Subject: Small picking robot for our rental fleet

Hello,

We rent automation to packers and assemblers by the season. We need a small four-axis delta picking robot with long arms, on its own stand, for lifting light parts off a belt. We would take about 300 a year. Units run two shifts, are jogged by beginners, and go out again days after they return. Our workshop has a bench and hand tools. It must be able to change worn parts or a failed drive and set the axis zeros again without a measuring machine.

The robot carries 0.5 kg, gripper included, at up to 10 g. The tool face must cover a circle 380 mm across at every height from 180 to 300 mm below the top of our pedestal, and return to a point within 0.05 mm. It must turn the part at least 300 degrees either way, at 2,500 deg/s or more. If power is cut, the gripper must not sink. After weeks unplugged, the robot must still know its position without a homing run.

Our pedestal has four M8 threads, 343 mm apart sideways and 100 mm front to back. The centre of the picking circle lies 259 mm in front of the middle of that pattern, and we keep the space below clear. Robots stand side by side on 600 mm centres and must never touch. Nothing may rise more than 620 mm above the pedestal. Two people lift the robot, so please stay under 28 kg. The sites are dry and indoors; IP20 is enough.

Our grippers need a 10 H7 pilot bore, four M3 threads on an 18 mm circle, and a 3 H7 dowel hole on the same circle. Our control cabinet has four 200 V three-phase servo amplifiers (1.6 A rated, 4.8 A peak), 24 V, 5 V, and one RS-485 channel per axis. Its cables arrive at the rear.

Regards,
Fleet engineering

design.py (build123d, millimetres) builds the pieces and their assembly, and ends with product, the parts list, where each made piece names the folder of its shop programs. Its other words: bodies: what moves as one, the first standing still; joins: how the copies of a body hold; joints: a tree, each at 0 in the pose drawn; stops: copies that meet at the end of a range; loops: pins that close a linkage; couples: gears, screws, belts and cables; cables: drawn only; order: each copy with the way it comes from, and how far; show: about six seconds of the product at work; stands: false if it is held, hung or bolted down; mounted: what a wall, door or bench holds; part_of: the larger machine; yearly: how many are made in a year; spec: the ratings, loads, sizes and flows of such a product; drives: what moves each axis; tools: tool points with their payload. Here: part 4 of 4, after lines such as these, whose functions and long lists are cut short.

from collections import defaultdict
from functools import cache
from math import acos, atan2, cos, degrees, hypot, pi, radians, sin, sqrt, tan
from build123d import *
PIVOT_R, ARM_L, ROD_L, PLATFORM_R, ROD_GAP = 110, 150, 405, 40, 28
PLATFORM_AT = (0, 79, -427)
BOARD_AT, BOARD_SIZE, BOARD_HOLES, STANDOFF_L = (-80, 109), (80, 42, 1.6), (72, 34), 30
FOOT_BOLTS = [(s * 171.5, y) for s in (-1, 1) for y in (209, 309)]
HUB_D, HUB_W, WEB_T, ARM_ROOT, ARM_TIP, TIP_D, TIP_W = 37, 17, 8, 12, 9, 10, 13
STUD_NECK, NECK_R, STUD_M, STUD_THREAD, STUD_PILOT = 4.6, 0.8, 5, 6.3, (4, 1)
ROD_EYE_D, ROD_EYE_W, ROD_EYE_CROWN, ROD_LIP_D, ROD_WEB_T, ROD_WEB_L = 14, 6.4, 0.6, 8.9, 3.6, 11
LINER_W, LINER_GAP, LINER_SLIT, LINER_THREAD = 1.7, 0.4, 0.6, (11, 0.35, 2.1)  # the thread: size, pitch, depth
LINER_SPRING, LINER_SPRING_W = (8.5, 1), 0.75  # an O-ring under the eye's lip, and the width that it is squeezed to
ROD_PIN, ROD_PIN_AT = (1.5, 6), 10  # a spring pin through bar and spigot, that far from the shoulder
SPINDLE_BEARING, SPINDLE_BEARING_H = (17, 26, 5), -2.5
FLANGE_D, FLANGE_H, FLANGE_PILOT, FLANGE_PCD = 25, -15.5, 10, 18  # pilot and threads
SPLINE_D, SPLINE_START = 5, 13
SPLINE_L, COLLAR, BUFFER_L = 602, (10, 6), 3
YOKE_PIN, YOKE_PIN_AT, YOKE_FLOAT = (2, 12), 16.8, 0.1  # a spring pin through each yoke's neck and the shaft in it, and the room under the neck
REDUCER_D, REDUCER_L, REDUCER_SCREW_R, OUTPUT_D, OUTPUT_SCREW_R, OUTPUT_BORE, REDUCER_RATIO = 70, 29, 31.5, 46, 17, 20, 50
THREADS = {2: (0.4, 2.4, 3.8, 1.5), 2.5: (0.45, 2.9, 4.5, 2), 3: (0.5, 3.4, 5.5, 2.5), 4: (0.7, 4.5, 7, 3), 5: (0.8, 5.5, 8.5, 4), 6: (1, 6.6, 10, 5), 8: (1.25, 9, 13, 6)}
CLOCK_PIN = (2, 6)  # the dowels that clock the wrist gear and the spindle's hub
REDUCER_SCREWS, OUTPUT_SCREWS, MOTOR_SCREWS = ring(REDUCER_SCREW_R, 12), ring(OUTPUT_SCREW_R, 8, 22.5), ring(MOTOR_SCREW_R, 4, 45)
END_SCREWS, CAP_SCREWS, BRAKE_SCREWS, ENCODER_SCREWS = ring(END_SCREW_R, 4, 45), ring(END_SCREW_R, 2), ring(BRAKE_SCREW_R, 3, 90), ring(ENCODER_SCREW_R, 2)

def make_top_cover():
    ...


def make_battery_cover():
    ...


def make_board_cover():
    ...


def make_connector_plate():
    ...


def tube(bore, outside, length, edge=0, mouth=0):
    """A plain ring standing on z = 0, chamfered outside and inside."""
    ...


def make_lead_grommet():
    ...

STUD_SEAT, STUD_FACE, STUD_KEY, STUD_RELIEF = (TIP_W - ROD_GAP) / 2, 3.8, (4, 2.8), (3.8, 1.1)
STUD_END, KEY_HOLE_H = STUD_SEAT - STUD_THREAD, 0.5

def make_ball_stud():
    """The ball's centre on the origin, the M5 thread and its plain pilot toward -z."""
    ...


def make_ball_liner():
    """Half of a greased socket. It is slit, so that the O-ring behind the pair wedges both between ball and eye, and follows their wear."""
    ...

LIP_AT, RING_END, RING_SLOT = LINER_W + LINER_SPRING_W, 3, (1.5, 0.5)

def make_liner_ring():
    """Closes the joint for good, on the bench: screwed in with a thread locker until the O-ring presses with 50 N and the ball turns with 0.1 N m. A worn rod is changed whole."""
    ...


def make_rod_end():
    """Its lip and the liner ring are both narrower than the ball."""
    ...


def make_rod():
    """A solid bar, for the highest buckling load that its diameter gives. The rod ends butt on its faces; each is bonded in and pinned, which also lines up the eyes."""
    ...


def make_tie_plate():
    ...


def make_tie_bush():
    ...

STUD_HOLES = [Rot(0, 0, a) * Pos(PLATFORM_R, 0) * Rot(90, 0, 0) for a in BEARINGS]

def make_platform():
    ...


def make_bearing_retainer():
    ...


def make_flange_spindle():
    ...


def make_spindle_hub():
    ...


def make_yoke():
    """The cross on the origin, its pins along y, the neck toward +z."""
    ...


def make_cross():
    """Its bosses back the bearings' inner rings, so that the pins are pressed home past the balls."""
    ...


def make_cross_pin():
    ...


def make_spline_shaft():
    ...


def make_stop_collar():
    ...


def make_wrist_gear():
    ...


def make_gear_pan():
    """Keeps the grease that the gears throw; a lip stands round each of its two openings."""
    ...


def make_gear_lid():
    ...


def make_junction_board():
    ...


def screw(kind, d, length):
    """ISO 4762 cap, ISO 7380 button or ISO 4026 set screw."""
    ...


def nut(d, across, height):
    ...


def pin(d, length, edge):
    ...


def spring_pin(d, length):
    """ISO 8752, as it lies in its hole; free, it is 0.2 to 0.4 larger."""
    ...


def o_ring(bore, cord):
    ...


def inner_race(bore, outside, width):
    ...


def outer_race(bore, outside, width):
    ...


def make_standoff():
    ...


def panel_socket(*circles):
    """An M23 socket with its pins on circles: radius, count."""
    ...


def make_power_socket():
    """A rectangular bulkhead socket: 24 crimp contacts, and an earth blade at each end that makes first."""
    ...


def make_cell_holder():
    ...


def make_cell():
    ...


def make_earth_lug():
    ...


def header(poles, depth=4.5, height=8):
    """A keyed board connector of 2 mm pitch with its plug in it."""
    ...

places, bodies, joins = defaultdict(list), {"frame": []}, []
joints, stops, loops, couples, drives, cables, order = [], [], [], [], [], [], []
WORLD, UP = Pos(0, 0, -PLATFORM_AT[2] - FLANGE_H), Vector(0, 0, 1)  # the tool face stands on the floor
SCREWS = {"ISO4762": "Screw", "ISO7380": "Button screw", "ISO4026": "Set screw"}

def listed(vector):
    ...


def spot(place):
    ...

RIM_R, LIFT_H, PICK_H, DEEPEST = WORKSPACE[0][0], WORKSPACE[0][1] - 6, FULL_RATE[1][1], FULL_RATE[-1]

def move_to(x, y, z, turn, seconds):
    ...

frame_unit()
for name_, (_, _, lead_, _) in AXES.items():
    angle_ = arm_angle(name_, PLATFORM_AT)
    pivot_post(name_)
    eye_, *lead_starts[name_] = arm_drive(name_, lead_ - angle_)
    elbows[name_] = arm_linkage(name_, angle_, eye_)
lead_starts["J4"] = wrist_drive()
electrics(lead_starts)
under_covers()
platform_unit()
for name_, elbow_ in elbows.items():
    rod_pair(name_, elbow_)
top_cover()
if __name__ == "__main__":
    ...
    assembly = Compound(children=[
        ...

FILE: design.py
        *[p * screw("ISO4026", 3, 4) for p in places["Set screw M3x4"]],  # Set screw M3x4
        *[p * make_gear_pan() for p in places["Gear pan"]],  # Gear pan
        *[p * make_wrist_gear() for p in places["Wrist gear"]],  # Wrist gear
        *[p * make_gear_lid() for p in places["Gear lid"]],  # Gear lid
        *[p * screw("ISO4762", 3, 25) for p in places["Screw M3x25"]],  # Screw M3x25
        *[p * screw("ISO4762", 2.5, 6) for p in places["Screw M2.5x6"]],  # Screw M2.5x6
        *[p * screw("ISO4762", 5, 16) for p in places["Screw M5x16"]],  # Screw M5x16
        *[p * make_spline_shaft() for p in places["Spline shaft"]],  # Spline shaft
        *[p * make_stop_collar() for p in places["Stop collar"]],  # Stop collar
        *[p * tube(SPLINE_D, COLLAR[0], BUFFER_L) for p in places["Stop buffer"]],  # Stop buffer
        *[p * screw("ISO4026", 3, 3) for p in places["Set screw M3x3"]],  # Set screw M3x3
        *[p * pin(*CLOCK_PIN, 0.2) for p in places["Dowel 2x6"]],  # Dowel 2x6
        *[p * make_junction_board() for p in places["Junction board"]],  # Junction board
        *[p * header(6) for p in places["Board plug 6-pole"]],  # Board plug 6-pole
        *[p * header(2) for p in places["Board plug 2-pole"]],  # Board plug 2-pole
        *[p * header(12) for p in places["Board plug 12-pole"]],  # Board plug 12-pole
        *[p * make_standoff() for p in places["Standoff"]],  # Standoff
        *[p * make_lead_grommet() for p in places["Lead grommet"]],  # Lead grommet
        *[p * make_cell_holder() for p in places["Cell holder"]],  # Cell holder
        *[p * make_cell() for p in places["Cell"]],  # Cell
        *[p * make_earth_lug() for p in places["Earth lug"]],  # Earth lug
        *[p * screw("ISO4762", 4, 8) for p in places["Screw M4x8"]],  # Screw M4x8
        *[p * make_connector_plate() for p in places["Connector plate"]],  # Connector plate
        *[p * make_power_socket() for p in places["Power socket"]],  # Power socket
        *[p * nut(20, 24, 4) for p in places["Socket nut"]],  # Socket nut
        *[p * panel_socket((6, 9), (2.2, 3)) for p in places["Signal socket"]],  # Signal socket
        *[p * make_battery_cover() for p in places["Battery cover"]],  # Battery cover
        *[p * make_board_cover() for p in places["Board cover"]],  # Board cover
        *[p * make_platform() for p in places["Platform"]],  # Platform
        *[p * inner_race(*SPINDLE_BEARING) for p in places["Spindle bearing inner ring"]],  # Spindle bearing inner ring
        *[p * outer_race(*SPINDLE_BEARING) for p in places["Spindle bearing outer ring"]],  # Spindle bearing outer ring
        *[p * make_bearing_retainer() for p in places["Bearing retainer"]],  # Bearing retainer
        *[p * screw("ISO4762", 2, 5) for p in places["Screw M2x5"]],  # Screw M2x5
        *[p * make_flange_spindle() for p in places["Flange spindle"]],  # Flange spindle
        *[p * make_spindle_hub() for p in places["Spindle hub"]],  # Spindle hub
        *[p * make_cross() for p in places["Cross"]],  # Cross
        *[p * make_yoke() for p in places["Yoke"]],  # Yoke
        *[p * make_cross_pin() for p in places["Cross pin"]],  # Cross pin
        *[p * spring_pin(*YOKE_PIN) for p in places["Spring pin 2x12"]],  # Spring pin 2x12
        *[p * make_rod() for p in places["Rod"]],  # Rod
        *[p * make_ball_stud() for p in places["Ball stud"]],  # Ball stud
        *[p * make_ball_liner() for p in places["Ball liner"]],  # Ball liner
        *[p * make_rod_end() for p in places["Rod end"]],  # Rod end
        *[p * make_liner_ring() for p in places["Liner ring"]],  # Liner ring
        *[p * o_ring(*LINER_SPRING) for p in places["Liner O-ring"]],  # Liner O-ring
        *[p * spring_pin(*ROD_PIN) for p in places["Spring pin 1.5x6"]],  # Spring pin 1.5x6
        *[p * make_tie_bush() for p in places["Tie bush"]],  # Tie bush
        *[p * make_tie_plate() for p in places["Tie plate"]],  # Tie plate
        *[p * screw("ISO4762", 2, 12) for p in places["Screw M2x12"]],  # Screw M2x12
        *[p * nut(2, 4, 1.6) for p in places["Nut M2"]],  # Nut M2
        *[p * make_top_cover() for p in places["Top cover"]],  # Top cover
    ])

YELLOW, CAST, ALU, STEEL, ALLOY, STAINLESS = "#f2d000", "aluminium A356", "aluminium 6061-T6", "steel C45", "alloy steel 42CrMo4", "stainless steel 303"
MADE = {
    "Stand": (CAST, f"{YELLOW} paint"), "Base": (CAST, f"{YELLOW} paint"),
    "Top cover": ("ABS", f"{YELLOW} plastic"), "Battery cover": ("ABS", f"{YELLOW} plastic"), "Board cover": ("ABS", f"{YELLOW} plastic"),
    "Back plate": ("steel DC01", "#2a2410 paint"), "Connector plate": ("stainless steel 304", "stainless steel"),
    "Pivot bracket": (ALLOY, "nickel"), "Front arm": (ALLOY, "nickel"), "Rear arm": (ALLOY, "nickel"), "Drive link": (ALLOY, "nickel"),
    "Pivot shaft": (STAINLESS, "stainless steel"), "Pivot disc": (STAINLESS, "stainless steel"), "Link pin": (ALLOY, "blackened steel"), "Link disc": (STAINLESS, "stainless steel"),
    "Crank": (ALLOY, "blackened steel"), "Drive mount": (ALU, "aluminium"),
    "Motor housing": (ALU, "black paint"), "End shield": (ALU, "black paint"), "Rotor shaft": (STAINLESS, "stainless steel"), "Encoder cap": ("PC-ABS V0", "#c8101c plastic"),
    "Encoder board": ("FR4", "green plastic"), "Junction board": ("FR4", "green plastic"),
    "Ball stud": (ALLOY, "steel"), "Ball liner": ("acetal (POM)", "black plastic"), "Rod end": (ALLOY, "nickel"), "Rod": ("stainless steel 420", "stainless steel"),
    "Tie plate": ("stainless steel 304", "stainless steel"), "Tie bush": ("phosphor bronze", "bronze"),
    "Platform": ("aluminium 7075-T6", "aluminium"), "Bearing retainer": ("stainless steel 304", "stainless steel"), "Flange spindle": (STAINLESS, "stainless steel"), "Spindle hub": (STEEL, "blackened steel"),
    "Yoke": (STAINLESS, "stainless steel"), "Cross": (STEEL, "blackened steel"), "Cross pin": (STEEL, "blackened steel"),
    "Inner ring": (ALU, "aluminium"), "Middle ring": (STEEL, "blackened steel"), "Outer ring": (STEEL, "blackened steel"), "Gimbal pin": (STEEL, "blackened steel"),
    "Wrist housing": (CAST, "aluminium"), "Clamp ring": ("stainless steel 304", "stainless steel"),
    "Wrist gear": (ALLOY, "blackened steel"), "Wrist pinion": (ALLOY, "blackened steel"),
    "Gear pan": ("PA12", "dark grey plastic"), "Gear lid": ("aluminium 5052-H32", "aluminium"), "Liner ring": (STEEL, "blackened steel"), "Pivot spacer": (STEEL, "steel"), "Gimbal spacer": (STEEL, "steel"),
    "Link spacer": (STEEL, "steel")}


def thread(male, d, pitch, start, end):
    return {"male": male, "d": d, "pitch": pitch, "from": list(start), "to": list(end)}


def unit(name, finish, material, grams, *threads):
    return {"bought": name, "finish": finish, "material": material, "grams": grams, **({"threads": list(threads)} if threads else {})}


KIT, BRAKE = "frameless AC servo motor 48x30 with potted windings, 200 V 150 W 1.6 A, 0.48 N m rated, 1.43 N m peak, 6000 rpm", "spring-applied holding brake 42x12, 24 V 6 W, 0.4 N m"
REDUCER, SPLINE = "strain wave reducer unit size 20, flat, 50:1, with crossed roller bearing and lip seal", f"ball spline 5 mm with nut 12x20, ground shaft {SPLINE_L} long, its ends machined by its maker with two flats and a 2 H12 cross hole"
PIVOT_RACE, GIMBAL_RACE, CROSS_RACE = "sealed angular contact ball bearing 7002-B-2RS 15x32x9, matched pair, back to back", "thin ball bearing 6809-2Z 45x58x7, matched pair, preloaded face to face", "flanged ball bearing F683-2Z 3x7x3"
SPINDLE_RACE, LINK_RACE = "thin ball bearing 6803-2Z 17x26x5, matched pair, preloaded back to back", "sealed full-complement ball bearing 688-2RS 8x16x5, matched pair, preloaded back to back"
BOUGHT = {
    "Stator": unit(KIT, "copper", "steel", 290), "Rotor": unit(KIT, "dark grey steel", "steel", 105),
    "Brake": unit(BRAKE, "blackened steel", "steel", 105, *[thread(False, 2.5, 0.45, (x, y, 0), (x, y, 6)) for x, y in BRAKE_SCREWS]), "Brake hub": unit(BRAKE, "steel", "steel", 8),
    "Reducer case": unit(REDUCER, "steel", "steel", 420), "Wave generator": unit(REDUCER, "steel", "steel", 47),
    "Reducer output": unit(REDUCER, "steel", "steel", 183, *[thread(False, 5, 0.8, (x, y, REDUCER_L + 1), (x, y, REDUCER_L - 7)) for x, y in OUTPUT_SCREWS]),
    "Spline shaft": unit(SPLINE, "blackened steel", "steel", 89), "Spline nut": unit(SPLINE, "steel", "steel", 11),
    "Stop collar": unit("shaft collar DIN 705 A5", "blackened steel", "steel", 3, thread(False, 3, 0.5, (0, -5, 3), (0, -2, 3))),
    "Stop buffer": unit("rubber buffer washer 5x10x3, 90 Shore A", "black rubber", "rubber NBR", 0.2), "Nut key": unit("parallel key 2.5x2.5x8", "steel", "steel", 0.4),
    "Link bearing inner ring": unit(LINK_RACE, "steel", "steel", 1.1), "Link bearing outer ring": unit(LINK_RACE, "steel", "steel", 1.7), "Link bearing seal": unit(LINK_RACE, "black rubber", "steel", 1.2),
    "Link shim": unit("precision shim ring 8x10x0.5, from a set of 0.3 to 0.7", "steel", "steel", 0.1),
    "Circlip": {**unit("circlip for bores DIN 472 22x1, chosen by its thickness to leave under 0.03 of play", "blackened steel", "spring steel", 1.1), "flexible": True},
    **{f"Spring pin {d}x{length}": unit(f"slotted spring pin ISO 8752 {d}x{length}", "stainless steel", "spring steel", grams) for (d, length), grams in ((YOKE_PIN, 0.2), (ROD_PIN, 0.05))},
    "Spindle bearing inner ring": unit(SPINDLE_RACE, "steel", "steel", 3), "Spindle bearing outer ring": unit(SPINDLE_RACE, "steel", "steel", 4.5),
    "Pivot bearing inner ring": unit(PIVOT_RACE, "steel", "steel", 10), "Pivot bearing outer ring": unit(PIVOT_RACE, "steel", "steel", 12), "Pivot bearing seal": unit(PIVOT_RACE, "black rubber", "steel", 9),
    "Cross bearing inner ring": unit(CROSS_RACE, "steel", "steel", 0.15), "Cross bearing outer ring": unit(CROSS_RACE, "steel", "steel", 0.4),
    "Gimbal bearing inner ring": unit(GIMBAL_RACE, "steel", "steel", 16), "Gimbal bearing outer ring": unit(GIMBAL_RACE, "steel", "steel", 24),
    **{f"Motor bearing {race} ring": {"bought": "BEARING 608"} for race in ("inner", "outer")},
    "Shaft seal": unit("radial shaft seal 12x19x5", "black rubber", "rubber NBR", 1.8),
    "Seal sleeve": unit("inner ring IR 8x12x12.5, 60 HRC, plunge ground free of lead for a shaft seal", "steel", "steel", 6),
    **{f"{name} O-ring": {"bought": f"ORING {bore}x1", "material": "rubber NBR"} for name, bore in (("Motor", 55), ("Reducer", 55), ("Crank", 18), ("Liner", LINER_SPRING[0]))},
    "Wave washer": {**unit("wave spring washer for a 22 mm bearing, 0.25 strip, 2 high when free", "blackened steel", "spring steel", 0.3), "flexible": True},
    "Spring washer": unit("spring lock washer DIN 7980 4", "zinc steel", "spring steel", 0.2), "Lead grommet": unit("slit grommet for an 8 mm hole in a 6 mm wall", "black rubber", "rubber", 0.4),
    "Encoder magnet": unit("NdFeB disc magnet 6x2.5, N35SH, magnetised across its diameter", "nickel", "steel", 0.5), "Grommet": unit("slit grommet for a 6 mm hole", "black rubber", "rubber", 0.2),
    "Encoder plug": unit("JST PH 6-pole side header with keyed plug", "white plastic", "PA6", 0.9),
    **{f"Board plug {n}-pole": unit(f"JST PH {n}-pole header with keyed plug", "white plastic", "PA6", 0.15 * n) for n in (2, 6, 12)},
    "Motor socket": unit("M12 panel socket, 6 poles, 250 V 8 A", "nickel", "brass", 9, thread(True, 12, 1, (0, 0, 0), (0, 0, -4)), thread(True, 12, 1, (0, 0, 3), (0, 0, 11))),
    "Motor plug": unit("M12 angled plug, 6 poles, 250 V 8 A", "black plastic", "PA6", 12, thread(False, 12, 1, (0, 0, 4), (0, 0, 11))),
    "Power socket": unit("industrial bulkhead socket size 6B with a 24 DD crimp insert, 24 poles and leading earth, 250 V 10 A", "grey paint", "aluminium", 120),
    "Signal socket": unit("M23 panel socket with M20x1.5 thread, 12 poles, shielded", "nickel", "brass", 45, thread(True, 20, 1.5, (0, 0, 0), (0, 0, -14))),
    "Socket nut": unit("lock nut M20x1.5", "nickel", "brass", 6, thread(False, 20, 1.5, (0, 0, 0), (0, 0, 4))),
    "Standoff": unit("hexagon spacer M3x30, male and female", "nickel", "brass", 6, thread(True, 3, 0.5, (0, 0, 0), (0, 0, 5)), thread(False, 3, 0.5, (0, 0, -STANDOFF_L), (0, 0, 8 - STANDOFF_L))),
    "Cell holder": unit("holder for 2 AA cells in series, with leads", "black plastic", "PP", 9), "Cell": {"bought": "CELL AA"},
    "Cable saddle": unit("screw-down snap-in cable saddle 21x9", "white plastic", "PA6", 1.2), "Earth lug": unit("ring terminal M4, 1.5 mm2", "tin", "copper", 1),
    "Dowel 2x6": {"bought": "ISO2338 2x6"}, "Dowel 3x8": {"bought": "ISO2338 3x8"}, "Dowel 6x16": {"bought": "ISO2338 6x16"}, "Nut M2": {"bought": "ISO4032 M2"},
    **{name: {"bought": f"{kind} {name.split()[-1]}", "finish": "zinc steel"} for name in places for kind, word in SCREWS.items() if name.startswith(word)}}
PIECES = {**{name: {"folder": name.lower().replace(" ", "_"), "material": material, "finish": finish} for name, (material, finish) in MADE.items()}, **BOUGHT}
STUD_SIZE = (STUD_M, THREADS[STUD_M][0])
PIECES["Ball stud"]["threads"] = [thread(True, *STUD_SIZE, (0, 0, STUD_END + STUD_PILOT[1]), (0, 0, STUD_SEAT - STUD_RELIEF[1]))]
PIECES["Platform"]["threads"] = [thread(False, *STUD_SIZE, *[listed((place * Pos(0, 0, s * TIP_W / 2)).position) for s in (-1, 1)]) for place in STUD_HOLES]
PIECES["Front arm"]["threads"] = PIECES["Rear arm"]["threads"] = [thread(False, *STUD_SIZE, (ARM_L, 0, -TIP_W / 2), (ARM_L, 0, TIP_W / 2))]
PIECES["Rod end"]["threads"] = [thread(False, *LINER_THREAD[:2], (0, 0, -ROD_EYE_W / 2), (0, 0, LINER_THREAD[2] - ROD_EYE_W / 2))]
PIECES["Liner ring"]["threads"] = [thread(True, *LINER_THREAD[:2], (0, 0, LINER_W), (0, 0, RING_END))]
PIECES["Screw M8x25"].update(finish="blackened steel", hosted=True)

# Supply and stop circuit lie in the controller's cabinet, which is left out: it fuses each supply, and its two-channel stop cuts the amplifiers and lets the brakes close.
# Motors: 200 V three-phase from one amplifier each, 1.6 A rated and 4.8 A peak; Power socket, a 5.5 mm lead of 6 x 0.5 mm2, Motor plug, Motor socket, Stator.
# Brakes: 24 V 0.25 A each, on two cores of the same leads. Each of the 24 cores has a contact of its own in the Power socket.
# Encoders: 5 V 0.2 A in all and one RS-485 pair each; Signal socket, a 6 mm shielded lead, Junction board, a 4 mm shielded lead, Encoder board.
# Screens: from the Signal socket's shell over the last pole of each plug to the plated screw holes of the boards, and so to the base and to each motor.
# Backup: 3 V from two AA cells, through a diode and 100 ohms on the Junction board to each encoder, whose two magnetic latches go on counting turns without the 5 V.
# Low cells: ahead of that diode a divider of twice 100 k halves their voltage, and a core of its own takes it to an analogue input of the controller, which warns under 1.3 V.
# Earth: the Power socket's leading earth terminal takes one 1.5 mm2 core, to the Earth lug on a bare boss of the base, on which the drives are bolted metal to metal;
# the sixth core of each motor's lead runs from its own contact to the shell of its Motor socket.
product = {
    "name": "Small four-axis delta picking robot, long arms, on its stand",
    "yearly": 300,
    "pieces": PIECES,
    "bodies": bodies, "joins": joins, "joints": joints, "stops": stops, "loops": loops, "couples": couples, "drives": drives, "cables": cables, "order": order,
    "tools": [{"on": "Flange spindle-1", "at": spot(Vector(PLATFORM_AT) + UP * FLANGE_H), "payload_kg": 0.5}],
    "show": [move_to(-200, -60, LIFT_H, 0, 0.7), move_to(-200, -60, PICK_H, 0, 0.4), move_to(-200, -60, LIFT_H, 0, 0.4), move_to(200, -60, LIFT_H, 180, 0.8), move_to(200, -60, PICK_H, 180, 0.4),
             move_to(200, -60, LIFT_H, 180, 0.4), move_to(0, RIM_R, LIFT_H, -180, 0.8), move_to(0, RIM_R, PICK_H, -180, 0.4), move_to(0, -RIM_R, LIFT_H, 360, 0.9), move_to(0, -RIM_R, PICK_H, 360, 0.4),
             move_to(0, -DEEPEST[0], DEEPEST[1], 180, 0.5), move_to(*PLATFORM_AT, 0, 0.6)],
    "stands": False, "mounted": ["Stand-1", *[f"Screw M8x25-{k + 1}" for k in range(len(FOOT_BOLTS))]], "part_of": "robot cell with its pedestal",
    "spec": {"grams": 23000, "ip": 20, "loads": [{"on": "Flange spindle-1", "newtons": newtons, "way": way_} for newtons, way_ in ((108, [0, 0, -1]), (100, [1, 0, 0]))]}}  # the rated 0.5 kg and the linkage's own 0.5 kg at 10 g; straight up, their weight adds to it
